Subject: new two-wire terminal block for rail mounting

We supply control-cabinet builders and need a feedthrough terminal block that joins two copper wires at one potential. We expect to sell about 5 million a year against strong competition, so it has to be cheap to make.

Blocks stand side by side on 35 mm top-hat rail to IEC 60715, both the 7.5 and the 15 mm deep kind. Our comb jumpers have blades 0.8 mm thick and 1.9 mm wide at 5.2 mm pitch, which fixes the pitch of the blocks. Each block must take two combs, so that a chain can run on. Cable ducts leave us 55 mm across the rail, and the cover 38 mm above it. Wires come from the ducts on both sides, and all work is done from the front.

Wires run from 0.25 to 4 mm², with 2.5 mm² the usual size. Solid wire, and wire with a 12 mm ferrule (collar 4.7 mm across), should go in by hand without a tool. Any wire must come out with a 3.5 x 0.5 mm screwdriver at no more than 50 N, without the blade touching live metal. Fitters also want to reach the potential with a 2 mm probe and to lift a dead block off the rail with the same screwdriver.

Ratings are 24 A, 800 V and 8 kV impulse at pollution degree 3, so 8 mm clearance and 10 mm creepage to the rail. It must carry 300 A for one second and warm by no more than 45 K at 24 A, in air up to 50 °C. A 2.5 mm² wire must hold against 50 N and a 4 mm² wire against 60 N. Plastics are to be V-0, and a closed row finger-safe (IP20).

End plates, markers and the jumpers' plastic backs will be tooled to suit your block.

We mould, die cast, machine, stamp and form strip in-house, print samples, and buy plating, heat treatment, castings, turned parts and standard sections.

The designer's answer:

**A 4.7 mm collar in a 5.2 mm block**

The comb jumpers fix the block at 5.2 mm wide, and the ferrule's collar takes 4.7 mm of that. A funnel to pass it needs about 4.8 mm. With a 0.5 mm wall on each side, a closed housing would be 5.8 mm wide, so it can't be closed. I leave one face open and let the next block's back wall cover it; an end plate closes the last. The funnels break through the open face and keep about 0.5 mm of wall behind them. Behind the metal parts the back wall is 0.7 mm.

The open face also suits manufacture. All the metal can go in sideways, and the housing can be moulded in one piece, drawn across its width. A mould opening upward would be locked in by the spring chambers.

The wires come from ducts on both sides, so the funnels lean outward by 15 degrees, which spares the wire a sharp bend. Two funnels leaning opposite ways would need two leaning slides. I use one upright slide for funnels, button channels, jumper shafts and test port. A pin drawn straight up would lock under the inner side of a leaning funnel, so I make that side upright. The button beside it is scooped out to leave a wall of 0.5 to 0.6 mm between the two.

**Gripping the wire**

A screw clamp needs a tool for every wire. A cage spring that pulls the wire up has to be opened first. Neither lets a solid wire be pushed in by hand, so I choose a bent strip spring whose leg points the way the wire travels. The wire pushes the leg aside, and a pull wedges it tighter.

Each spring loops round a boss in the housing. One leg hooks into a window in the current bar, and the other presses on the window's far wall. Copper thus takes both ends of the force, and creep of the plastic hardly loosens the grip.

Fine-stranded 4 mm² wire is about 2.6 mm across, so I aim at an opening of 2.8 mm. The leg's tip is about 8.6 mm from its pivot and swings some 31 degrees. That is a lot for so small a loop. I estimate a peak strain of 1.2% in 0.25 mm strip; 0.30 mm would raise it by a fifth. Hard 301 stainless with a yield of 1350 MPa is elastic only to 1350 / 190,000 = 0.7%. The first stroke therefore leaves a set, by my estimate about 2 degrees, and the loop must be formed 4 degrees wider than it sits to cover it; the model has only the seated shape so far.

For release, a plain hole over the spring would be cheapest, but the screwdriver would touch live metal. I put a plastic button in between. Its cap fills the shaft, with a slot for the blade. After 2.7 mm its shoulder lands on a step in the housing, so that the spring can't be bent further. At 50 N the step carries 50 N / 1.8 mm² = 28 MPa. Two barbs on a forked stem keep the button in. It is glass-filled PBT with PTFE, which is stiff and takes up little water, so it can slide with 0.1 mm of play a side.

**Copper round the holes**

The bar is 0.8 x 4.4 mm copper, 3.5 mm² where it is plain. The windows are the difficulty. A wire window is 3.1 mm wide, and flat strip beside it would leave 2 x 0.65 x 0.8 = 1.0 mm². So I draw the metal down into collars. The sides of the wire collars then have about 2.9 mm², and those beside the jumper windows 2.5 mm², the least along the bar. The outer wall of each wire collar leans with the funnel and runs down 4.5 mm from the bar's top, so that it still backs the thickest wire.

At 300 A the narrowest place carries 120 A/mm². In one second it warms by J²ρ/(c·density) = (1.2 x 10⁸)² x 1.9 x 10⁻⁸ / 3.45 x 10⁶, about 80 K. Brass would be easier to stamp but would warm by nearly 300 K, so the bar is copper ETP, tinned. At this volume it is stamped and drawn on presses.

For the jumpers, one U-shaped spring of 0.3 mm strip serves both blades; separate springs would add a piece. Each knee rests on shoulders in its window, 0.46 mm short of the contact wall. A 0.8 mm blade pushes it back 0.34 mm and is pressed against copper. The test port leads to the loop of one clamp spring.

**Holding on to two kinds of rail**

A separate steel foot would bend more safely, but it adds a piece and an assembly step to 5 million blocks. I mould the foot into the housing. A rigid hook goes under one lip, and a catch on two bending legs snaps under the other. Both are stepped: a 1 mm lip wedges on a ramp, and a 1.5 mm lip is pressed at its edge by the ramp's front. A notch takes the screwdriver, and a finger between the legs stops the foot from being pulled too far. A small lower slide clears the room behind the finger's tip. The legs need a plastic that stretches, so the housing is PA6 V-0 and not a glass-filled grade.

**Putting it together**

The clamp springs hook into the bar from above and the jumper spring goes in from below. This set is pressed sideways into the housing, where a saw tooth at each end of the bar bites 0.2 mm. The buttons snap in from the top. One press on each sets its spring. The rail is bought, and the fitter hooks the block on and swings it down.

**What the block meets, and what it doesn't yet**

- Size: met, unless the ducts must be centred on the rail. 5.2 mm wide, 48.5 mm across the rail against 55, and 32.9 mm above it against 38, or about 36 mm with the longer legs that the deep rail calls for. But the block reaches 28.6 mm to one side of the rail's middle, and ducts centred on the rail leave 27.5 mm. The buyer must say where they stand; if centred, hook and catch have to move at least 1.1 mm toward that side while the foot's outer end stays put, so the foot must get that much shorter.
- Clearance and creepage to the rail: met. The end of a wire on its pocket's floor is the lowest live metal, 11.0 mm above the rail against 8 and 10 mm, and no surface path can be shorter. The 8 kV impulse, to the rail and through the thin back wall to a neighbouring block, is to be tested.
- 300 A for one second: met for the bar, whose narrowest 2.5 mm² warms no more than a 2.5 mm² wire at the same current; the contacts are to be tested.
- 45 K rise at 24 A: to be tested. I estimate 0.7 mΩ with both contacts, so 24² x 0.0007 = 0.4 W.
- Wire range, push-in by hand and pull-out: to be tested. I estimate about 90 N on 4 mm² wire and more on 2.5 mm². The price of the small loop is a light contact force, some 6 N on 2.5 mm² and 4 N on 0.25 mm², so voltage drop after ageing is the test I care about most.
- Ferrules: to be tested. In a closed row the neighbour's wall leaves the collar only 4.65 mm at the funnel's foot, so a full 4.7 mm collar must give by 0.05 mm. The funnel must therefore go 0.1 mm further back, and whether the 0.4 mm wall then left behind it can be filled is to be worked out. Once home, a 12 mm ferrule reaches about 1.7 mm past the clamping edge. A 10 mm one is gripped only if its collar has a conical nose.
- Release at 50 N: to be tested. I expect 10 to 20 N. The button's return depends on friction and is doubtful above a coefficient of about 0.25. A button that stays down leaves a live wire loose, so it is moulded in a V-0 grade of glass-filled PBT with PTFE, which slides more easily but costs more, and its return is to be tested with and without a wire.
- No live metal at the screwdriver: met; the cap leaves a gap of only 0.1 mm a side, too narrow for the 0.5 mm blade.
- Two combs and a 2 mm probe: met for fit; the blade slots are about 1.0 x 2.1 mm, and the port is at least 2.1 mm wide. With only one comb in, its blade is pressed with just 5 to 6 N, where I want 8 N, so the spring needs thicker strip. At 0.35 mm it is (0.35 / 0.3)³ = 1.6 times as stiff, which gives about 8 to 9.5 N; its strain is still to be worked out, and that contact is to be tested.
- Rails: both kinds fit, but the foot is the weakest part. Freeing it from the deep rail strains the legs by an estimated 5%, above the 4% I would allow PA6, so on that rail the target is missed. The legs must be 40% longer, which for the same travel brings the strain to 5% / 1.4² = 2.6%; the housing grows some 3 mm taller, and the catch, with little more than a third of the spring force, has to be tested for its hold on the narrowest rail. The shallow rail takes an estimated 3.9%, which leaves no real margin; the longer legs bring it to 2.0% for the same travel, which is to be tested. The sprung catch keeps only about 0.75 to 0.85 mm under the lip, where I would like 1 mm. On a rail at the narrow end of its tolerance the block is barely gripped, so rows need end stops. These only keep the row from sliding, so the catch must also reach 0.25 mm deeper under the lip. To clear the deep rail it then moves 1.65 mm instead of 1.4, or 1.95 mm if the rail is 0.3 mm over its 35, and the strain rises to 2.6% x 1.95 / 1.4 = 3.6%, so release from the widest rail is to be tested too. The deeper catch has to come together with the longer legs, since on the present ones it would raise the 5% to 5% x 1.65 / 1.4 = 5.9%. Still to be worked out are the foot's taller window and the finger between the legs, which must let the catch move 1.95 mm and stop it soon after. The model below still has the old legs and catch, and it can't be released until both are changed.
- 50 °C air: with the full 45 K rise the housing reaches 95 °C; to be tested with the rise.
- V-0: not shown yet. Both plastics are V-0 grades, but such a rating holds only down to a stated thickness, so the housing's grade must keep it at the thin wall behind the funnels.
- IP20: to be tested, on a closed row with its end plate.
- Cost: not costed. There are five kinds of made piece, none of them machined.

design.py (build123d, millimetres) builds the pieces and their assembly, and ends with product, the parts list, where each made piece names the folder of its shop programs. Its other words: bodies: what moves as one, the first standing still; joins: how the copies of a body hold; joints: a tree, each at 0 in the pose drawn; flexible: thin and springy; stops: copies that meet at the end of a range; followers: pushed along until they touch; order: each copy with the way it comes from, and how far; show: about six seconds of the product at work; stands: false if it is held, hung or bolted down; mounted: what a wall, door or bench holds; part_of: the larger machine; limbs: a latch, tab or flap that bends as part of its piece; yearly: how many are made in a year; spec: the ratings, loads, sizes and flows of such a product; turn: leaves its place by turning; tools: tool points with their payload.

FILE: design.py
"""Two-conductor push-in feedthrough terminal block with push-buttons: 2.5 mm2, 800 V, 24 A."""
from functools import cache
from math import radians, sin, tan

from build123d import *


LENGTH, WIDTH, HEIGHT = 48.5, 5.2, 32.9
END = LENGTH / 2
DRAFT, CORNER, WALL = 0.5, 0.15, 0.7
SHUT_OFF = 4  # lean of edges along which the mould's steel shuts on steel

# Depths behind the open face, y = 0
FLOOR, MID = WIDTH - WALL, 2.3  # MID: plane of the wires, bar and springs
TRUSS_Y, FIELD_Y, NOSE_Y, RIB_Y, PAD_Y = 0.3, 1.3, 2.1, 2.2, 3.7
PARTING_Y = 1.8  # the foot's window is drafted both ways from here

# Top-hat rail, IEC 60715 TH 35-7.5, and the DIN foot, which also takes the 1.5 mm lips of TH 35-15
RAIL_W, RAIL_TROUGH, RAIL_H, RAIL_T, RAIL_R = 35, 27, 7.5, 1, 0.8
RAIL_X = END - 19.9
RECESS, CATCH = 35.2, 1.2  # hook and catch stand where the standard's full 35 mm needs them
HOOK_X, CATCH_X, LIP_Z = RAIL_X + RECESS / 2, RAIL_X - RECESS / 2, RAIL_H - RAIL_T
HOOK_Z, CATCH_Z = RAIL_H - 1.6, RAIL_H - 1.9  # the catch rises as it bends aside, so it lies lower
WEDGE = 0.4  # a ramp at the root of hook and catch: thin lips are wedged on it, thick ones pressed by its front
FOOT_ROOT = 13.65  # root of the outer leg; two parallel legs let the catch snap aside, nearly straight
TOP, DECK, NOTCH = RAIL_H + HEIGHT, 37.3, 35.3

# Springs. A run: straight length, bend, inside radius. Tips: lengths of the narrow ends that enter the bar
CLAMP_T = 0.25
JUMPER_T, SPRING_W, SPRING_R = 0.3, 4.2, 1.2
LOOP_X, LOOP_Z, LEG_L, LEG_LEAN, LEG_SWING = 11.55, 29.85, 4.1, 25, 32
PIVOT_Z = LOOP_Z - 0.3  # both legs bend with the loop, so the clamping leg turns about a point below its middle
CREST = 22  # the button rides on the flatter part of the leg, which pushes it back; the steeper tip bites
CLAMP_SPRING = dict(thickness=CLAMP_T, heading=90 - LEG_LEAN, tips=(2.6, 5), tip_width=2.7,
                    runs=[(1.95, LEG_LEAN, SPRING_R), (LEG_L, -200, SPRING_R), (1.95, 65, SPRING_R), (2.6, -CREST, SPRING_R), (2.15, 0, 0)])
JUMPER_Z, JUMPER_LEG, FLARE, KNEE = 21.55, 3.7, 18, 60
JUMPER_SPRING = dict(thickness=JUMPER_T, heading=FLARE - KNEE - 90, tips=(2.8, 2.8), tip_width=2.6,
                     runs=[(0.4, KNEE, SPRING_R), (JUMPER_LEG, 180 - 2 * FLARE, SPRING_R), (JUMPER_LEG, KNEE, SPRING_R), (0.4, 0, 0)])

# Jumpers: shaft, guide slot and socket share the blade's axis. From the rail's middle: the spring's knee, the contact wall
SHAFT_PITCH, SHAFT_L, SHAFT_W, SHAFT_DEPTH = 5.4, 4.1, 3.4, 6.5
BLADE_T, BLADE_W, BLADE_LEAD = 0.8, 1.9, 1.6
KNEE_X, SOCKET_X = SPRING_R + JUMPER_T + JUMPER_LEG * sin(radians(FLARE)), (SHAFT_PITCH + BLADE_T) / 2

# Current bar. A collar: inner end, outer wall, clear width, height, lean of the outer wall, corner radius, wall
BAR_L, BAR_W, BAR_T, BAR_TOP = 38.8, 4.4, 0.8, 25.6
CONTACT_X = 18.75  # far enough out for the thickest wire to pass the upright throat
WIRE_LEAN, COLLAR_H, MOUTH_R = 15, 3.7, 0.35
COLLAR_T, CONTACT_T = 0.65, 0.5  # the collars thin as they are drawn, and the leaning contact wall is coined smooth
CONTACT_TAPER = 2.5  # the contact wall thickens toward its free end
# The wire collars' wavy edge. The contact wall runs on below it, to back the thickest wire at the spring's edge
RIM = [(11, 23), (12.4, 23, 1), (13.4, 23.35, 3), (15.6, 22.95, 3), (16.8, 23.3, 1.5), (17.55, 22.85, 0.25), (17.2, 20.5), (11, 20.5)]
COLLARS = [c for s in (-1, 1) for c in (  # wire; jumper spring, resting on the shoulders beside the blade
    (s * 12.1, s * CONTACT_X, BAR_W - 2 * COLLAR_T, COLLAR_H, WIRE_LEAN, 0.2, COLLAR_T),
    (RAIL_X + s * 1.65, RAIL_X + s * KNEE_X, BAR_W - 2 * BAR_T, BAR_T, 0, 0.1, BAR_T),
    (RAIL_X + s * 1.9, RAIL_X + s * SOCKET_X, BLADE_W + 0.2, BAR_T, 0, 0.1, COLLAR_T))]
BAR_SLOTS, BAR_SLOT = (-3.3, 9.9), (2.2, 1.0, 0.4)
END_PLAY, BITE, TOOTH_L = 0.15, 0.2, 1.2  # a saw tooth at each end of the bar bites into the housing
SLOT_TOP, SLOT_LOW, SLOT_END = BAR_TOP, BAR_TOP - BAR_T, BAR_L / 2 + END_PLAY

# Wire funnels. A ring: height along the axis, reach to the outer side, width. The wide part takes a 2.5 mm2 ferrule's collar
# (DIN 46228-4, 4.7 across), and a taper leads to the throat, which passes gauge A3 of IEC 60947-1 and a 2.8 bundle of strands
FUNNEL_Y = MID - 0.05  # leaves the back wall thick enough to fill
FUNNEL = Pos(17.85, FUNNEL_Y, 30.1) * Rot(Y=WIRE_LEAN)  # the right funnel's axis, at the foot of its side slot
THROAT_D, FUNNEL_D, FUNNEL_L, FUNNEL_LIP = 3.2, 4.8, 6.8, 0.56
FUNNEL_SLOT = [(-1.65, -0.1, 1.2), (1.2, -0.1, 0.4), (1.65, 2, 3), (1.65, 9), (-1.65, 9)]  # blunt lips, set back to pass the collar
FUNNEL_RINGS = [(-4.7, 2.2, THROAT_D), (-1.2, 2.3, THROAT_D + 0.1), (1, FUNNEL_D / 2, FUNNEL_D), (9, FUNNEL_D / 2, FUNNEL_D + 0.14)]
FUNNEL_X, FUNNEL_R = 18.65, 2.5  # the inner end of funnel and throat is upright, to leave its slide

# Push-button, from the middle of its tool seat: a cap that fills its shaft, a narrower shoulder under it, and a blunt stem
BUTTON_X, BUTTON_Y, BUTTON_W, BUTTON_L = 14.65, 2.4, 3.5, 9.85
HEAD_IN, HEAD_OUT = -1.75, 1.35
SCALLOP_X, SCALLOP_R = FUNNEL_X - BUTTON_X, FUNNEL_R + 0.7  # deep enough to clear the upright funnel
SEAT_W, SEAT_D, SEAT_DEPTH = 0.6, 1.6, 0.5  # for a 3.5 x 0.5 screwdriver
STEM_IN, STEM_OUT, NOSE_R, NOSE_W, BARB_Z, BARB_RAMP = -1.45, -0.1, 0.4, 2.3, -6, -8.55
STEM_W, FORK_W, FORK_MOUTH = 2.7, 1.1, 1.4  # the stem is a fork, whose two barbs snap through the neck
STROKE, PLAY, CAP_H, HEAD_H = 2.7, 0.1, 1.2, 2.1  # the stroke opens the clamp for 4 mm2 stranded wire and no further
LEDGE, GUIDE_X, NECK_W = DECK + BARB_Z, BUTTON_X + STEM_OUT + PLAY, STEM_W + 2 * PLAY
GUIDE_Y = MID + 1.45  # behind the spring's tongue the guide runs down to the bar, so that the button can't cock

# Other openings of the housing
LEAD = 0.2  # chamfers that lead bar and springs in
DETENT_Z, DETENT_L, DETENT_H = 37.2, 2.4, 0.15  # ribs that grip the jumper; they run down the shaft, without undercut
PORT_X, PORT_D = 11.05, 2.2  # for a 2 mm test probe
PEG_D, PEG_DEPTH, PEG_BOSS, PEG_TAPER = 1.8, 3.5, 3.0, 5  # for the end plate's pegs
LOW_PEGS = [(-17, 17.1), (17, 17.1)]
PEGS = [(-22.15, 32.15), (22.15, 32.15), (-2.35, 35.8), (RAIL_X, 27.1), *LOW_PEGS]
PAD_Z, PAD_D = 16.3, 5.6  # pad over the gate
MARKER_X = -6.9


def flipped(points, about=0):
    return [(2 * about - x, *rest) for x, *rest in reversed(points)]


def rect(x0, x1, z0, z1, r=CORNER):
    return [(x0, z0, r), (x1, z0, r), (x1, z1, r), (x0, z1, r)]


# Outlines of the housing: corners (x, z) or (x, z, radius)
# Outside: shoulder with side marker seat, crown with jumper notches and top marker seat, springy foot, sole with hook
SHOULDER = [(24.3, 25.9, 0.5), (23.7, 26.5), (23.3, 26.1), (22.7, 26.2), (22.8, 27.2), (22.7, 29.3, 1), (22.3, 30.6),
            (24.1, 30.4, 0.5), (23.1, 33.5, 1), (23.1, 35.5, 0.6), (21.6, 35.9, 0.5), (20.7, 35.6), (18.2, 36.3),
            (17.2, 37.1, 0.5), (16.6, DECK)]
MARKER_SEAT = [(-1.8, 39.4), (-1.5, 39.1), (-1.85, 37.2), (-4.5, 37.9, 0.3), (-4.8, 37.1), (-4.5, 36.1)]
CROWN = [(10.35, DECK), (10.3, TOP, 0.5), (9.5, TOP, 0.2), (9.3, 38, 2), (9.15, NOTCH, 0.4), (5, NOTCH, 0.4),
         (4.85, 38.3, 0.45), (3.85, 38.3, 0.45), (3.7, NOTCH, 0.4), (-0.45, NOTCH, 0.4), (-0.6, 38, 2), (-0.8, TOP, 0.3),
         (-1.6, TOP, 0.3), *MARKER_SEAT, *flipped(MARKER_SEAT, MARKER_X), (-12.2, 40, 0.2), (-12.8, 39.8, 0.4), (-12.85, DECK)]
FOOT = [(-23.1, 19.8, 22), (-24.4, FOOT_ROOT, 1.1), (-19.65, FOOT_ROOT, 0.7), (-20.85, 10, 10), (-21.2, 5.75, 1.4),
        (-END, 5.75, 0.4), (-23.9, 1.55, 0.9), (-16.4, 1.55, 3), (-14.2, 0.75, 0.6), (-12.4, 3.5, 4), (CATCH_X + CATCH, CATCH_Z, 0.1),
        (CATCH_X + WEDGE, CATCH_Z, 0.2), (CATCH_X + WEDGE, LIP_Z - 0.15), (CATCH_X, LIP_Z + 0.4, 0.6),
        (CATCH_X, 7.9, 3), (-11.7, 11.9, 15), (-10.3, 14.8, 1.5), (-8.5, 14.8, 0.6), (-8.5, 12.7, 0.5), (-11.1, 9.7, 0.6), (-11.4, RAIL_H)]
SOLE = [(-8.6, RAIL_H), (-6.8, 7.95), (6, 7.95, 50), (17.5, RAIL_H, 50), (20.2, RAIL_H), (HOOK_X, 8, 0.25),
        (HOOK_X, LIP_Z + 0.1, 0.1), (HOOK_X - WEDGE, LIP_Z - 0.15), (HOOK_X - WEDGE, HOOK_Z, 0.1), (20.4, HOOK_Z), (19.1, 5.55),
        (20.2, 3.8, 0.6), (23.8, 3.8, 0.8), (END, 6.3, 2), (END, 12, 0.5), (23.4, 12), (22.6, 17.5, 28)]
OUTLINE = SHOULDER + CROWN + flipped(SHOULDER) + FOOT + SOLE
MARKER_GUSSET, PORT_GUSSET = [(-1.2, 38.8), (-4.6, 37.4), (-1.2, 36.8)], [(10, 38.9), (10, 37), (12.9, 37)]

# The foot: window, flared stop finger and release notch. Nose and inner leg are scooped in front, and pass behind the finger's tip
FOOT_WINDOW = [(-20.4, 4.9, 0.6), (-14, 4.9, 0.6), (-14.05, 8.2, 5), (-11.35, 14.85, 0.4), (-12.4, 14.85, 0.3),
               (-14, FOOT_ROOT), (-18.7, FOOT_ROOT, 1.2), (-20.25, 10, 8)]
FINGER = [(-18, 14.1, 0.1), (-17.3, 13.45, 0.6), (-16.75, 7.95, 0.5), (-13.8, 6.15, 0.45), (-13.35, 8, 1.5), (-14.75, 11.6, 4.5),
          (-11.8, 15.1), (-12.4, 15.3), (-14, 14.1)]
FINGER_POCKET = [(-16.2, 13.6), (-15.7, 8.45, 0.3), (-14.8, 8.25, 0.3), (-15.45, 11, 6), (-14.55, 13.6)]
FINGER_BACK = [(-16.4, 13.5), (-16.2, 11), (-15, 11), (-14.4, 13.5)]  # coring
FINGER_Y, FINGER_RAMP = 1.4, (10.4, 12.5)  # depth of its tip, and heights between which it grows to the full width
STOP_X, STOP_Y = -15.5, 2.9  # a step on its back meets the inner leg just after the catch is free
TOOL_NOTCH = [(-21.55, 7.2), (-21.55, 2.65, 0.55), (-22.8, 2.65, 0.55), (-22.8, 3.6, 0.4), (-22.4, 3.9), (-24.3, 7.2)]
NOTCH_MOUTH = [(-24.7, 4.4), (-23.9, 5.65, 0.5), (-21.6, 5.65, 0.9), (-21.2, 6.7), (-21.2, 8), (-25, 8)]  # falls to the back
NOSE = [(-19.8, 0, 0.4), (-11.6, 0, 0.4), (-11.6, 10), (-9.1, 14.5, 0.4), (-12.5, 14.5, 0.4), (-19.8, 6, 0.4)]
RAMP_X, RAMP_Z, BLEND_R = (-19.2, -16.1), (14, 10.2), 2
SHOE_POCKET, SHOE_R = rect(-20.6, -14.8, 2.45, 4.1, 0.5), 0.4

# The bay under the bar, with its two raised side fields and its ribs
FIELD = [(23.3, 25.2), (22.1, 25.7, 0.6), (22.1, 26.7), (21.7, 27.2, 0.4), (22, 27.8), (21.7, 31), (21.2, 31), (20.3, 27.7, 1),
         (20.3, 23.6, 0.3), (19.6, 23.5), (19.35, 22.4), (19.5, 19.8, 1), (19.2, 17.4, 0.5), (16, 17.4, 1), (13.1, 18.2, 0.4),
         (13, 20.7, 0.5), (12.55, 21.95)]
BAY = [*FIELD, (12.15, 21.95), (12.15, 25.2), (0.5, 25.2), (0.5, 21.1), (-0.15, 21.1), (-0.15, 23.95, 0.4), (-10.7, 23.95),
       (-10.7, 21.95), *flipped(FIELD), (-22.4, 19.8, 22), (-23.5, 14.5, 0.3), (-19.9, 14.5, 0.6), (-19.2, 14, 0.3),
       (-18.2, 14.5, 1.5), (-13.5, 14.5, 0.6), (-12.1, 16.1, 1.2), (-10.7, 15, 0.3), (-9.8, 15.7, 1.5), (-4.8, 15.7, 0.5),
       (-0.4, 11.25, 0.5), (9.1, 11.25, 0.5), (12.8, 15, 0.5), (22.35, 12.4), (21.8, 17.5, 26)]
FIELDS = [[(-25, 13), (-7.35, 13), (-7.35, 17.8), (-8.6, 18.4), (-16, 18.4), (-16, 32), (-25, 32)],
          [(19.2, 12), (25, 12), (25, 32), (17.7, 32), (17.7, 17.7)]]
V_RIB = [(8.3, 13, 0.5), (12.9, 17.6), (12, 17.6), (8.05, 13.65)]
RIBS = [V_RIB + flipped(V_RIB, RAIL_X), [(-8, 17.4), (12.4, 17.4), (13.8, 18.9), (13.5, 19.2), (12.2, 18.05), (-8, 18.05)],
        rect(-8.6, -7.35, 17.6, 24.4), rect(-0.1, 0.55, 17.7, 23.8), rect(8.2, 8.85, 17.7, 22.5), rect(3.8, 4.9, 17.7, 19),
        rect(-12, 0.3, 22.1, 22.75), rect(10.6, 12.6, 22.1, 22.9), rect(8.2, 11.25, 22.1, SLOT_LOW)]
CRADLE, POST = rect(RAIL_X - 2.1, RAIL_X + 2.1, 18.75, 21.3, 0.4), rect(RAIL_X - 0.6, RAIL_X + 0.6, 20.5, 24.6, 0.55)
POST_BASE = rect(RAIL_X - 0.95, RAIL_X + 0.95, 20.45, 23.5, 0.9)

# Coring behind the side fields
BACK_FIELD = [(23.2, 25), (21.7, 25.6), (21.6, 28), (20.4, 27.5), (20.4, 23.4), (19.45, 22.4), (19.6, 19.8)]
BACK_POCKETS = [[*BACK_FIELD, (19.2, 17.4), (19.6, 13.3), (22.2, 12.6), (21.8, 17.5, 26)],
                [*flipped(BACK_FIELD), (-22.4, 19.8, 22), (-23.4, 14.6), (-13.6, 14.6), (-12.6, 15.9), (-8.1, 15.9), (-8.1, 17.3),
                 (-19.2, 17.3)]]

# The chamber of the metal parts: spring room, bar slot and wire pocket at each end, reliefs over the bar
CLAMP_ROOM = [(10, 31.45, 1.4), (12, 31.45, 1), (12.8, LEDGE), (GUIDE_X, LEDGE, 0.05), (GUIDE_X, 27.5), (18.9, 25.75, 0.05),
              (18.9, SLOT_TOP, 0.05), (SLOT_END, SLOT_TOP, 0.1), (SLOT_END, SLOT_LOW, 0.1), (19.2, SLOT_LOW, 0.05), (18.75, 22.75),
              (18.95, 18.5, 0.7), (14.5, 18.5, 1.5), (13.55, 21.3, 1), (13, 22.7), (11.3, 22.7), (11.3, SLOT_LOW)]
JUMPER_ROOM = [(0.85, SLOT_TOP), (0.85, 26.7), (2.9, 26.7), (3.7, SLOT_TOP)]
CHAMBER = [*CLAMP_ROOM, *flipped(CLAMP_ROOM), (-10, 25.8), (-6, 25.8), (-5.7, SLOT_TOP), (-5, SLOT_TOP), (-5, 26.9, 0.5),
           (-0.2, 26.9, 0.5), (-0.2, SLOT_TOP), *JUMPER_ROOM, *flipped(JUMPER_ROOM, RAIL_X), (8.45, SLOT_TOP),
           (8.45, 26.9, 0.5), (10, 26.9)]
GUIDE = rect(GUIDE_X, GUIDE_X + WALL, 25.75, 27.9)
BOSS = [(10.45, 30.45, 0.7), (11.85, 27.05, 0.25), (12.35, 30.45, 0.7)]  # its tip and the retaining leg back the knee when a wire is pulled

# Cored pockets down to the back wall: under the marker seat, in the sole, in the hook, under the test port
POCKETS = [
    [(-11.9, 35), (-9.7, 35.6), (-10, 36.7, 0.5), (-12.2, 36.1)],
    [(-11.9, 32.9), (-10.3, 32.8, 2.5), (-9.1, 31.4), (-3.7, 34.4), (-4, 34.95, 0.3), (-7.9, 34.95, 1), (-11.7, 33.9, 0.3)],
    [(-8.3, 30.8), (-5.3, 27.8), (-1.9, 27.8), (-1.2, 28.5), (-1.2, 34.05, 0.4), (-2.8, 34.05, 0.5)],
    [(-8.6, 30), (-8.6, 26.7), (-5.9, 26.7), (-5.9, 27.3)],
    [(-7.35, 14.8), (-7.35, 13.1, 0.25), (-5.8, 14.8, 0.25)],
    [(-9.7, 8.7, 0.35), (-6.2, 8.7, 0.25), (-7.9, 11, 0.3)],
    [(-7.25, 11.7), (-5.2, 8.8), (-1.2, 8.8), (-1.2, 10.8), (-4.9, 14.45, 0.25)],
    [(-0.1, 8.8), (3.7, 8.8), (RAIL_X, 9.4, 0.5), (5, 8.8), (8.7, 8.7), (8.7, 10.6), (-0.1, 10.6)],
    [(9.8, 8.6), (18.85, 8.3), (18.85, 12.7), (12.9, 14.3), (9.8, 11.1)],
    [(19.7, 8.4, 0.4), (21.3, 8.8, 0.4), (22.45, 11.7), (19.7, 12.45)],
    [(22.2, 8.7), (22.75, 7.5), (23.6, 7.5), (23.6, 11.4), (23.15, 11.4)],
    [(20.9, 4.45), (23.25, 4.45, 0.3), (23.6, 6.7), (22.65, 6.7), (22.65, 5.2, 0.8), (20.9, 5.2)],
    rect(8.85, 10.65, 22.8, 24.1),
]
# Shallow ones, with their depths: before the test port, in the sole, in the bar's shelf, over the truss, in the finger
RECESSES = [
    (rect(9.8, 12.2, 32.1, 36.65), WALL), (rect(-2.45, 2.35, 7, 10.2), FIELD_Y), (rect(-5.1, -1.1, 23.5, 25.2), RIB_Y),
    ([(-7.35, 16.5), (-7.35, 11.7), (-8.5, 9.9), (-6.7, 9), (-6.7, 7), (18.85, 7), (18.85, 16.5)], TRUSS_Y),
    (FINGER_POCKET, 0.8),
]


def outline(points, y=0):
    with BuildSketch(Plane.XZ.offset(-y)) as shape:
        with BuildLine():
            FilletPolyline([p[:2] for p in points], radius=[(*p, CORNER)[2] for p in points], close=True)
        make_face()
    return shape.sketch


def prism(points, y0, y1, taper=DRAFT):
    """An outline at y0, drawn across the width to y1 with draft."""
    way = (0, y1 - y0, 0)
    with BuildPart() as solid:
        extrude(outline(points, y0), amount=abs(y1 - y0), dir=way)
        draft(solid.faces().filter_by(Plane.XZ, reverse=True), Plane((0, y0, 0), z_dir=way), taper)
    return solid.part


def pin(x, z, d, y0, y1, taper=DRAFT):
    """A circle at y0, drawn across the width to y1 with draft."""
    with BuildPart() as solid:
        with Locations(Plane((x, y0, z), z_dir=(0, y1 - y0, 0))):
            Cone(d / 2, d / 2 - abs(y1 - y0) * tan(radians(taper)), abs(y1 - y0), align=None)
    return solid.part


def shaft(at, length, width, depth):
    """A drafted opening from above, with its size at the point at, and its floor depth lower."""
    with BuildPart() as solid:
        with BuildSketch(Plane(at).offset(-depth)):
            RectangleRounded(length, width, CORNER)
        extrude(amount=depth + 1)
        draft(solid.faces().filter_by(Plane.XY, reverse=True), Plane(at), -DRAFT)
    return solid.part


def funnel():
    """The right funnel: oval at the mouth, with a lead-in at its outer end."""
    with BuildPart() as upright:
        with BuildSketch(Plane.XY.offset(SLOT_LOW)), Locations((FUNNEL_X + FUNNEL_R, BUTTON_Y)):
            SlotCenterToCenter(2 * FUNNEL_R, 2 * FUNNEL_R)
            split(bisect_by=Plane.ZX.offset(FUNNEL_LIP))
        extrude(amount=TOP - SLOT_LOW)
        draft(upright.faces().filter_by(Plane.XY, reverse=True), Plane(FUNNEL.position), -DRAFT)
    with BuildPart() as bore:
        for height, reach, width in FUNNEL_RINGS:
            with BuildSketch(Plane(FUNNEL).offset(height)), Locations((reach - WIDTH, 0)):
                SlotOverall(2 * WIDTH, width)
        loft(ruled=True)
        with Locations(FUNNEL * Pos(Z=FUNNEL_L) * Rot(Y=45)):
            Cylinder(FUNNEL_D / 2 - LEAD, 3, align=None)
        add(upright.part, mode=Mode.INTERSECT)
    return bore.part


def detents():
    with BuildPart() as rib:
        for z, width, length in (NOTCH - SHAFT_DEPTH, WALL + 0.15, DETENT_L + 0.15), (DETENT_Z, WALL, DETENT_L), (DETENT_Z + 0.6, 0.1, DETENT_L - 0.2):
            with BuildSketch(Plane((RAIL_X, MID, z))):
                Rectangle(width, length)
        loft(ruled=True)
    return [Pos(X=(a * SHAFT_PITCH + b * (SHAFT_L + WALL - 2 * DETENT_H)) / 2) * rib.part for a in (-1, 1) for b in (-1, 1)]


def jumper_shafts():
    """Each has the blade's guide slot, with its lead-in, in its floor."""
    slot, floor = (BLADE_T + 2 * PLAY, BLADE_W + 2 * PLAY), NOTCH - SHAFT_DEPTH
    with BuildPart() as openings:
        for x in RAIL_X - SHAFT_PITCH / 2, RAIL_X + SHAFT_PITCH / 2:
            add([shaft((x, MID, NOTCH), SHAFT_L, SHAFT_W, SHAFT_DEPTH), shaft((x, MID, floor - BLADE_LEAD), *slot, 1)])
            with BuildSketch(Plane((x, MID, floor - BLADE_LEAD))):
                RectangleRounded(*slot, CORNER)
            extrude(amount=BLADE_LEAD, taper=-18)
        add(detents(), mode=Mode.SUBTRACT)
    return openings.solids()


def button_channel():
    """The head's shaft ends at the step that stops the stroke; the neck runs on into the chamber."""
    with BuildPart() as channel:
        add(shaft(((HEAD_IN + HEAD_OUT) / 2, 0, 0), HEAD_OUT - HEAD_IN + 2 * PLAY, BUTTON_W + 2 * PLAY, HEAD_H + STROKE))
        with Locations((SCALLOP_X, 0, -2)):
            Cone(SCALLOP_R - 0.04, SCALLOP_R - 0.11, 8, mode=Mode.SUBTRACT)
        add(shaft(((STEM_IN + STEM_OUT) / 2, 0, -HEAD_H - STROKE), STEM_OUT - STEM_IN + 2 * PLAY, NECK_W, 1.5))
    return channel.part


def top_openings():
    """The test port, and both funnels, button channels and jumper shafts."""
    with BuildPart() as port, Locations((PORT_X, BUTTON_Y, LOOP_Z)):
        Cone(PORT_D / 2 - 0.05, PORT_D / 2 + 0.05, TOP + 0.5 - LOOP_Z, align=None)
    return [port.part, funnel(), funnel().mirror(Plane.YZ), *[button_place(side) * button_channel() for side in (-1, 1)], *jumper_shafts()]


def blended_ramp(start, end):
    """A step back from the open face, with both bends blended: corners (place, depth)."""
    way = 1 if end > start else -1
    near, far = start - 3 * way, end + 12 * way
    return [(near, -1), (near, 0), (start, 0, BLEND_R), (end, NOSE_Y, BLEND_R), (far, NOSE_Y), (far, -1)]


@cache
def scoop():
    """The room in front of the foot's nose and inner leg; its floor has draft downward."""
    with BuildPart() as room:
        add(prism(NOSE, -0.5, WIDTH / 2, SHUT_OFF))
        for ramp, turn in (RAMP_X, Rot(X=-90)), (RAMP_Z, Rot(Y=-90) * Rot(X=-90)):
            extrude(turn * outline(blended_ramp(*ramp)), amount=END, both=True, mode=Mode.INTERSECT)
    return Rot(X=DRAFT) * room.part


def finger_relief():
    """The room behind the finger's tip, open downward."""
    return Pos(STOP_X, FINGER_Y, FINGER_RAMP[0]) * Rot(X=180) * shaft((1.4, -2, 4), 2.8, 4, 4)


@cache
def finger():
    low, high = FINGER_RAMP
    with BuildPart() as solid:
        add(prism(FINGER, PARTING_Y, WIDTH))
        with BuildSketch(Plane.YZ):
            Polygon((STOP_Y, 0), (WIDTH, 0), (WIDTH, high), (STOP_Y, low))
        extrude(amount=-END, mode=Mode.SUBTRACT)
        add(prism(FINGER, PARTING_Y, 0))
        add([finger_relief(), prism(FINGER_BACK, WIDTH, NOSE_Y)], mode=Mode.SUBTRACT)
    return solid.part


@cache
def envelope():
    """The housing's outside and back."""
    with BuildPart() as back:
        add(prism(FOOT_WINDOW, PARTING_Y, WIDTH, -DRAFT))
        add(finger(), mode=Mode.SUBTRACT)
        add(prism(NOTCH_MOUTH, WIDTH + 1, -1).rotate(Axis((0, 0, NOTCH_MOUTH[0][1]), (1, 0, 0)), -SHUT_OFF))
        add([prism(p, WIDTH, FIELD_Y + WALL) for p in BACK_POCKETS])
        add([pin(x, z, PEG_BOSS, FIELD_Y, WIDTH) for x, z in LOW_PEGS], mode=Mode.SUBTRACT)
    with BuildPart() as body:
        add(prism(OUTLINE, 0, WIDTH))
        add([prism(p, FLOOR, WIDTH) for p in (MARKER_GUSSET, flipped(MARKER_GUSSET, MARKER_X), PORT_GUSSET)])
        add(prism(PORT_GUSSET, 0, WALL))
        add(detents())
        add(back.part, mode=Mode.SUBTRACT)
    return body.part


def chamber():
    with BuildPart() as room:
        add(prism(CHAMBER, 0, FLOOR))
        add([prism(p, FLOOR, GUIDE_Y) for p in (GUIDE, flipped(GUIDE))], mode=Mode.SUBTRACT)
    return room.part


def make_housing():
    with BuildPart() as bay:
        add(prism(BAY, 0, FLOOR))
        add([prism(p, FLOOR, FIELD_Y) for p in FIELDS] + [prism(p, FLOOR, RIB_Y) for p in RIBS], mode=Mode.SUBTRACT)
        add([pin(*LOW_PEGS[1], PEG_BOSS, FLOOR, FIELD_Y), pin(RAIL_X, PAD_Z, PAD_D, FLOOR, PAD_Y, 30)], mode=Mode.SUBTRACT)
    with BuildPart() as shoe_pocket:
        add(prism(SHOE_POCKET, 0, NOSE_Y - 0.15))
        fillet(shoe_pocket.edges().group_by(Axis.Y)[-1], SHOE_R)
    with BuildPart() as seats:
        add([prism(p, FLOOR, TRUSS_Y) for p in (POST, BOSS, flipped(BOSS))])
        chamfer(seats.edges().group_by(Axis.Y)[0], LEAD * 3 / 4)
        add(prism(POST_BASE, FLOOR, RIB_Y))
        bed = 2 * (SPRING_R + JUMPER_T + PLAY)
        add(prism(CRADLE, FLOOR, 0) - pin(RAIL_X, JUMPER_Z, bed, 0, FLOOR) - pin(RAIL_X, JUMPER_Z, bed + 2 * LEAD, 0, 1, 45))
    with BuildPart() as lead_in:
        with BuildSketch(Plane.XZ), Locations((0, BAR_TOP - BAR_T / 2)):
            Rectangle(2 * (SLOT_END + LEAD), BAR_T + 2 * LEAD)
        extrude(amount=-2 * LEAD, taper=40)
        add([pin(x, LOOP_Z, 2 * (SPRING_R + CLAMP_T + PLAY + LEAD), 0, 1, 45) for x in (-LOOP_X, LOOP_X)])
    side_slot = FUNNEL * prism(FUNNEL_SLOT, -FUNNEL_Y, 0)
    with BuildPart() as housing:
        add(envelope())
        add([prism(FOOT_WINDOW, PARTING_Y, 0, -DRAFT), scoop(), shoe_pocket.part], mode=Mode.SUBTRACT)
        add(finger())
        add(bay.part, mode=Mode.SUBTRACT)
        add([chamber()] + [prism(p, 0, FLOOR) for p in [TOOL_NOTCH, *POCKETS]], mode=Mode.SUBTRACT)
        add([lead_in.part] + [prism(p, 0, depth) for p, depth in RECESSES], mode=Mode.SUBTRACT)
        add([pin(x, z, PEG_D, 0, PEG_DEPTH, PEG_TAPER) for x, z in PEGS], mode=Mode.SUBTRACT)
        add([side_slot, side_slot.mirror(Plane.YZ)], mode=Mode.SUBTRACT)
        add(top_openings(), mode=Mode.SUBTRACT)
        add(seats.part)
    return housing.part


def trough(inner, outer, width, height, lean, radius, wall, deeper=0):
    """A collar's outside, or with no wall its inside, from the bar's top downward."""
    side, depth = (1 if outer > inner else -1), BAR_T + height + deeper
    x0, x1 = inner - side * wall, outer + side * (min(wall, CONTACT_T) if lean else wall)
    if lean and wall:
        lean -= CONTACT_TAPER
    with BuildPart() as solid:
        with BuildSketch(Plane.XZ):
            Polygon((x0, 0), (x0, -depth), (x1 - side * depth * tan(radians(lean)), -depth), (x1, 0))
        extrude(amount=width / 2 + wall, both=True)
        fillet(solid.edges().filter_by(Plane.XY, reverse=True), radius + wall)
    return solid.part


def window(collar, deeper=0):
    """A collar's inside with its rounded mouth, hanging from a pad that lies on the bar."""
    with BuildPart() as room:
        add(trough(*collar[:-1], 0, deeper))
        with BuildSketch():
            Rectangle(BAR_L, BAR_W)
        extrude(amount=1)
        fillet(room.faces().filter_by(Plane.XY).sort_by(Axis.Z)[1].inner_wires().edges(), MOUTH_R)
    return room.part


def make_current_bar():
    with BuildPart() as bar:
        with BuildSketch():
            Rectangle(BAR_L, BAR_W)
            Polygon((-SLOT_END - BITE, 0), (SLOT_END + BITE, 0), (BAR_L / 2, TOOTH_L), (-BAR_L / 2, TOOTH_L))
        extrude(amount=-BAR_T)
        add([trough(*c) for c in COLLARS])
        for rim in RIM, flipped(RIM):
            extrude(Pos(Z=-BAR_TOP) * outline(rim), amount=BAR_W, both=True, mode=Mode.SUBTRACT)
        for collar in COLLARS:
            add(window(collar), mode=Mode.SUBTRACT)
        with BuildSketch(), Locations([(x, 0) for x in BAR_SLOTS]):
            RectangleRounded(*BAR_SLOT)
        extrude(amount=-BAR_T, mode=Mode.SUBTRACT)
    return bar.part


def strip_line(thickness, runs, heading):
    """The middle line of a bent strip, about the centre of its main bend."""
    with BuildLine() as path:
        at, way = Vector(), Vector(1, 0).rotate(Axis.Z, heading)
        for straight, bend, radius in runs:
            at = Line(at, at + way * straight) @ 1
            if bend:
                arc = JernArc(at, way, radius + thickness / 2, bend)
                at, way = arc @ 1, arc % 1
    centre = path.edges().filter_by(GeomType.CIRCLE).sort_by(SortBy.LENGTH)[-1].arc_center
    return Plane.XZ * Pos(-centre) * path.wire()


def bent_strip(thickness, runs, heading, tips, tip_width):
    line = strip_line(thickness, runs, heading)
    marks = 0, tips[0] / line.length, 1 - tips[1] / line.length, 1
    with BuildPart() as strip:
        for start, end, width in zip(marks, marks[1:], (tip_width, SPRING_W, tip_width)):
            with BuildSketch(Plane(line @ start, x_dir=(0, 1, 0), z_dir=line % start)):
                Rectangle(width, thickness)
            sweep(path=line.trim(start, end))
    return strip.part


def make_clamp_spring():
    """The retaining leg lies along z, the clamping leg on the +x side."""
    return bent_strip(**CLAMP_SPRING)


def make_jumper_spring():
    return bent_strip(**JUMPER_SPRING)


def tool_seat():
    """The slot and dimple for the screwdriver, and the scallop beside the funnel."""
    with BuildPart() as seat:
        with BuildSketch(Plane.XZ), Locations((0, -SEAT_DEPTH)):
            Polygon((-SEAT_W / 2, 0), (SEAT_W / 2, 0), (SEAT_W, 1), (-SEAT_W, 1))
        extrude(amount=BUTTON_W / 2, both=True)
        with Locations((0, 0, -SEAT_DEPTH)):
            Cone(SEAT_D / 4, SEAT_D * 3 / 4, 2 * SEAT_DEPTH, align=None)
        with Locations((SCALLOP_X, 0)):
            Cylinder(SCALLOP_R, 3 * HEAD_H)
    return seat.part


def make_button():
    side = [(HEAD_IN, 0), (HEAD_IN, -HEAD_H, 0.05), (STEM_IN, -HEAD_H, 0.05), (STEM_IN, -BUTTON_L, NOSE_R), (STEM_OUT, -BUTTON_L),
            (STEM_OUT, -HEAD_H, 0.05), (HEAD_OUT, -HEAD_H), (HEAD_OUT, 0)]
    edge, stem, crotch = BUTTON_W / 2, STEM_W / 2, -CAP_H - FORK_W / 2 - PLAY
    with BuildPart() as button:
        extrude(outline(side), amount=edge, both=True)
        with BuildSketch(Plane.YZ):
            Polygon((edge, -CAP_H), (stem, -CAP_H), (stem, BARB_Z), (edge, BARB_Z))
            Polygon((edge, BARB_RAMP), (NOSE_W / 2, -BUTTON_L), (edge, -BUTTON_L))
            Polygon((0, crotch), (0, -BUTTON_L), (FORK_MOUTH / 2, -BUTTON_L), (FORK_W / 2, crotch))
            mirror(about=Plane.YZ)
            with Locations((0, crotch)):
                Circle(FORK_W / 2)
        extrude(amount=BUTTON_W, both=True, mode=Mode.SUBTRACT)
        add(tool_seat(), mode=Mode.SUBTRACT)
    return button.part


def make_rail():
    lip, web, low, high = RAIL_W / 2, (RAIL_TROUGH - RAIL_T) / 2, RAIL_T / 2, RAIL_H - RAIL_T / 2
    with BuildPart() as rail:
        with BuildLine(Plane.XZ):
            FilletPolyline((-lip, high), (-web, high), (-web, low), (web, low), (web, high), (lip, high), radius=RAIL_R + RAIL_T / 2)
        with BuildSketch(Plane.YZ.offset(-lip)), Locations((0, high)):
            Rectangle(WIDTH, RAIL_T)
        sweep()
    return rail.part


def button_place(side):
    return Pos(side * BUTTON_X, BUTTON_Y, DECK) * Rot(Z=90 - 90 * side)


def spring_place(side):
    return Pos(side * LOOP_X, MID, LOOP_Z) * Rot(Z=90 - 90 * side) * Rot(Y=-LEG_LEAN)


if __name__ == "__main__":
    clamp_spring, button = make_clamp_spring(), make_button()
    assembly = Compound(children=[
        Location() * make_housing(),  # Housing-1
        Location((0, MID, BAR_TOP)) * make_current_bar(),  # Current bar-1
        *[spring_place(side) * clamp_spring for side in (-1, 1)],  # Clamp spring
        Location((RAIL_X, MID, JUMPER_Z)) * make_jumper_spring(),  # Jumper spring-1
        *[button_place(side) * button for side in (-1, 1)],  # Button
        Location((RAIL_X, WIDTH / 2, 0)) * make_rail(),  # Rail-1
    ])

CLAMPS = [(1, "left", -1), (2, "right", 1)]
product = {
    "name": "Two-conductor push-in feedthrough terminal block",
    "yearly": 5_000_000,
    "pieces": {
        "Housing": {"folder": "housing", "material": "PA6 V0", "finish": "#8f9492 plastic"},
        "Current bar": {"folder": "current_bar", "material": "copper ETP", "finish": "tin"},
        # The clamp springs are bare: their bronze tint comes from the stress relief
        "Clamp spring": {"folder": "clamp_spring", "material": "stainless spring steel 301", "finish": "#c9906c stainless steel", "flexible": True},
        "Jumper spring": {"folder": "jumper_spring", "material": "stainless spring steel 301", "finish": "stainless steel", "flexible": True},
        "Button": {"folder": "button", "material": "PBT-GF30 V0 + PTFE", "finish": "#f85a14 plastic"},
        "Rail": {"bought": "DIN rail TH 35-7.5, IEC 60715", "material": "steel DC01", "finish": "zinc steel"},
    },
    "bodies": {"block": ["Housing-1"], "left button": ["Button-1"], "right button": ["Button-2"]},
    "joins": [["Housing-1", "Rail-1", "snap"], ["Current bar-1", "Housing-1", "press"],
              ["Button-1", "Housing-1", "snap"], ["Button-2", "Housing-1", "snap"]],
    "joints": [{"name": f"{name} push", "type": "slide", "on": "block", "moves": f"{name} button",
                "at": [s * BUTTON_X, BUTTON_Y, DECK], "axis": [0, 0, -1], "range": [0, STROKE]} for n, name, s in CLAMPS],
    "stops": [{"joint": f"{name} push", "at": at, "between": [f"Button-{n}", "Housing-1"]} for n, name, s in CLAMPS for at in (0, STROKE)],
    "limbs": [{"name": f"{name} clamp", "of": f"Clamp spring-{n}", "box": [[-0.15, -SPRING_W, -9], [6, SPRING_W, 2]],
               "at": [s * LOOP_X, MID, PIVOT_Z], "axis": [0, s, 0], "range": [0, LEG_SWING]} for n, name, s in CLAMPS],
    "followers": [{"joint": f"{name} clamp", "between": [f"{name} clamp", f"Button-{n}"], "toward": -1} for n, name, s in CLAMPS],
    "order": [
        {"put": ["Housing-1"]},
        {"group": "contacts", "steps": [
            {"put": ["Current bar-1"]},
            {"put": ["Clamp spring-1", "Clamp spring-2"], "from": [0, 0, 1], "travel": 5},
            {"put": ["Jumper spring-1"], "from": [0, 0, -1], "travel": 5}]},
        {"put": ["@contacts"], "from": [0, -1, 0], "travel": 8},
        {"put": ["Button-1", "Button-2"], "from": [0, 0, 1], "travel": 14},
        # In use the rail stands still, and the block is hooked on and swung down
        {"put": ["Rail-1"], "turn": {"at": [HOOK_X - 1.5, MID, RAIL_H], "axis": [0, -1, 0], "angle": 12}, "path": [[-3, 0, -0.7], [0, 0, -10]]},
    ],
    "show": [{"move": {"left push": left, "right push": right}, "seconds": 1}
             for left, right in ((STROKE, 0), (0, 0), (0, STROKE), (0, 0), (STROKE, STROKE), (0, 0))],
    "stands": False, "mounted": ["Rail-1"], "part_of": "terminal strip in a control cabinet",
    "spec": {"size": [LENGTH, WIDTH, TOP], "volts": 800, "amps": 24, "hz": 50, "ka": 0.3, "bil_kv": 8, "watts_lost": 0.4,
             "ip": 20,  # only once the next block or an end plate covers the open side
             "work": [{"drive": "left push", "by": "hand", "out": "left clamp", "travel": 30}],
             # A screwdriver on the button; the pull on a 4 mm2 wire, which spring and bar share, is put on the bar
             "loads": [{"joint": "left push", "newtons": 50},
                       {"on": "Current bar-1", "newtons": 60, "way": [0, 0, 1], "at": [-CONTACT_X, MID, SLOT_LOW]}],
             "mates": [["Housing-1", "DIN foot"]],
             # The block first tilts about its hook, then lifts off
             "swap": {"pull": [0, 0, 1], "grip": "Housing-1", "release": "screwdriver in the foot's notch", "live": False, "tools": True}},
}
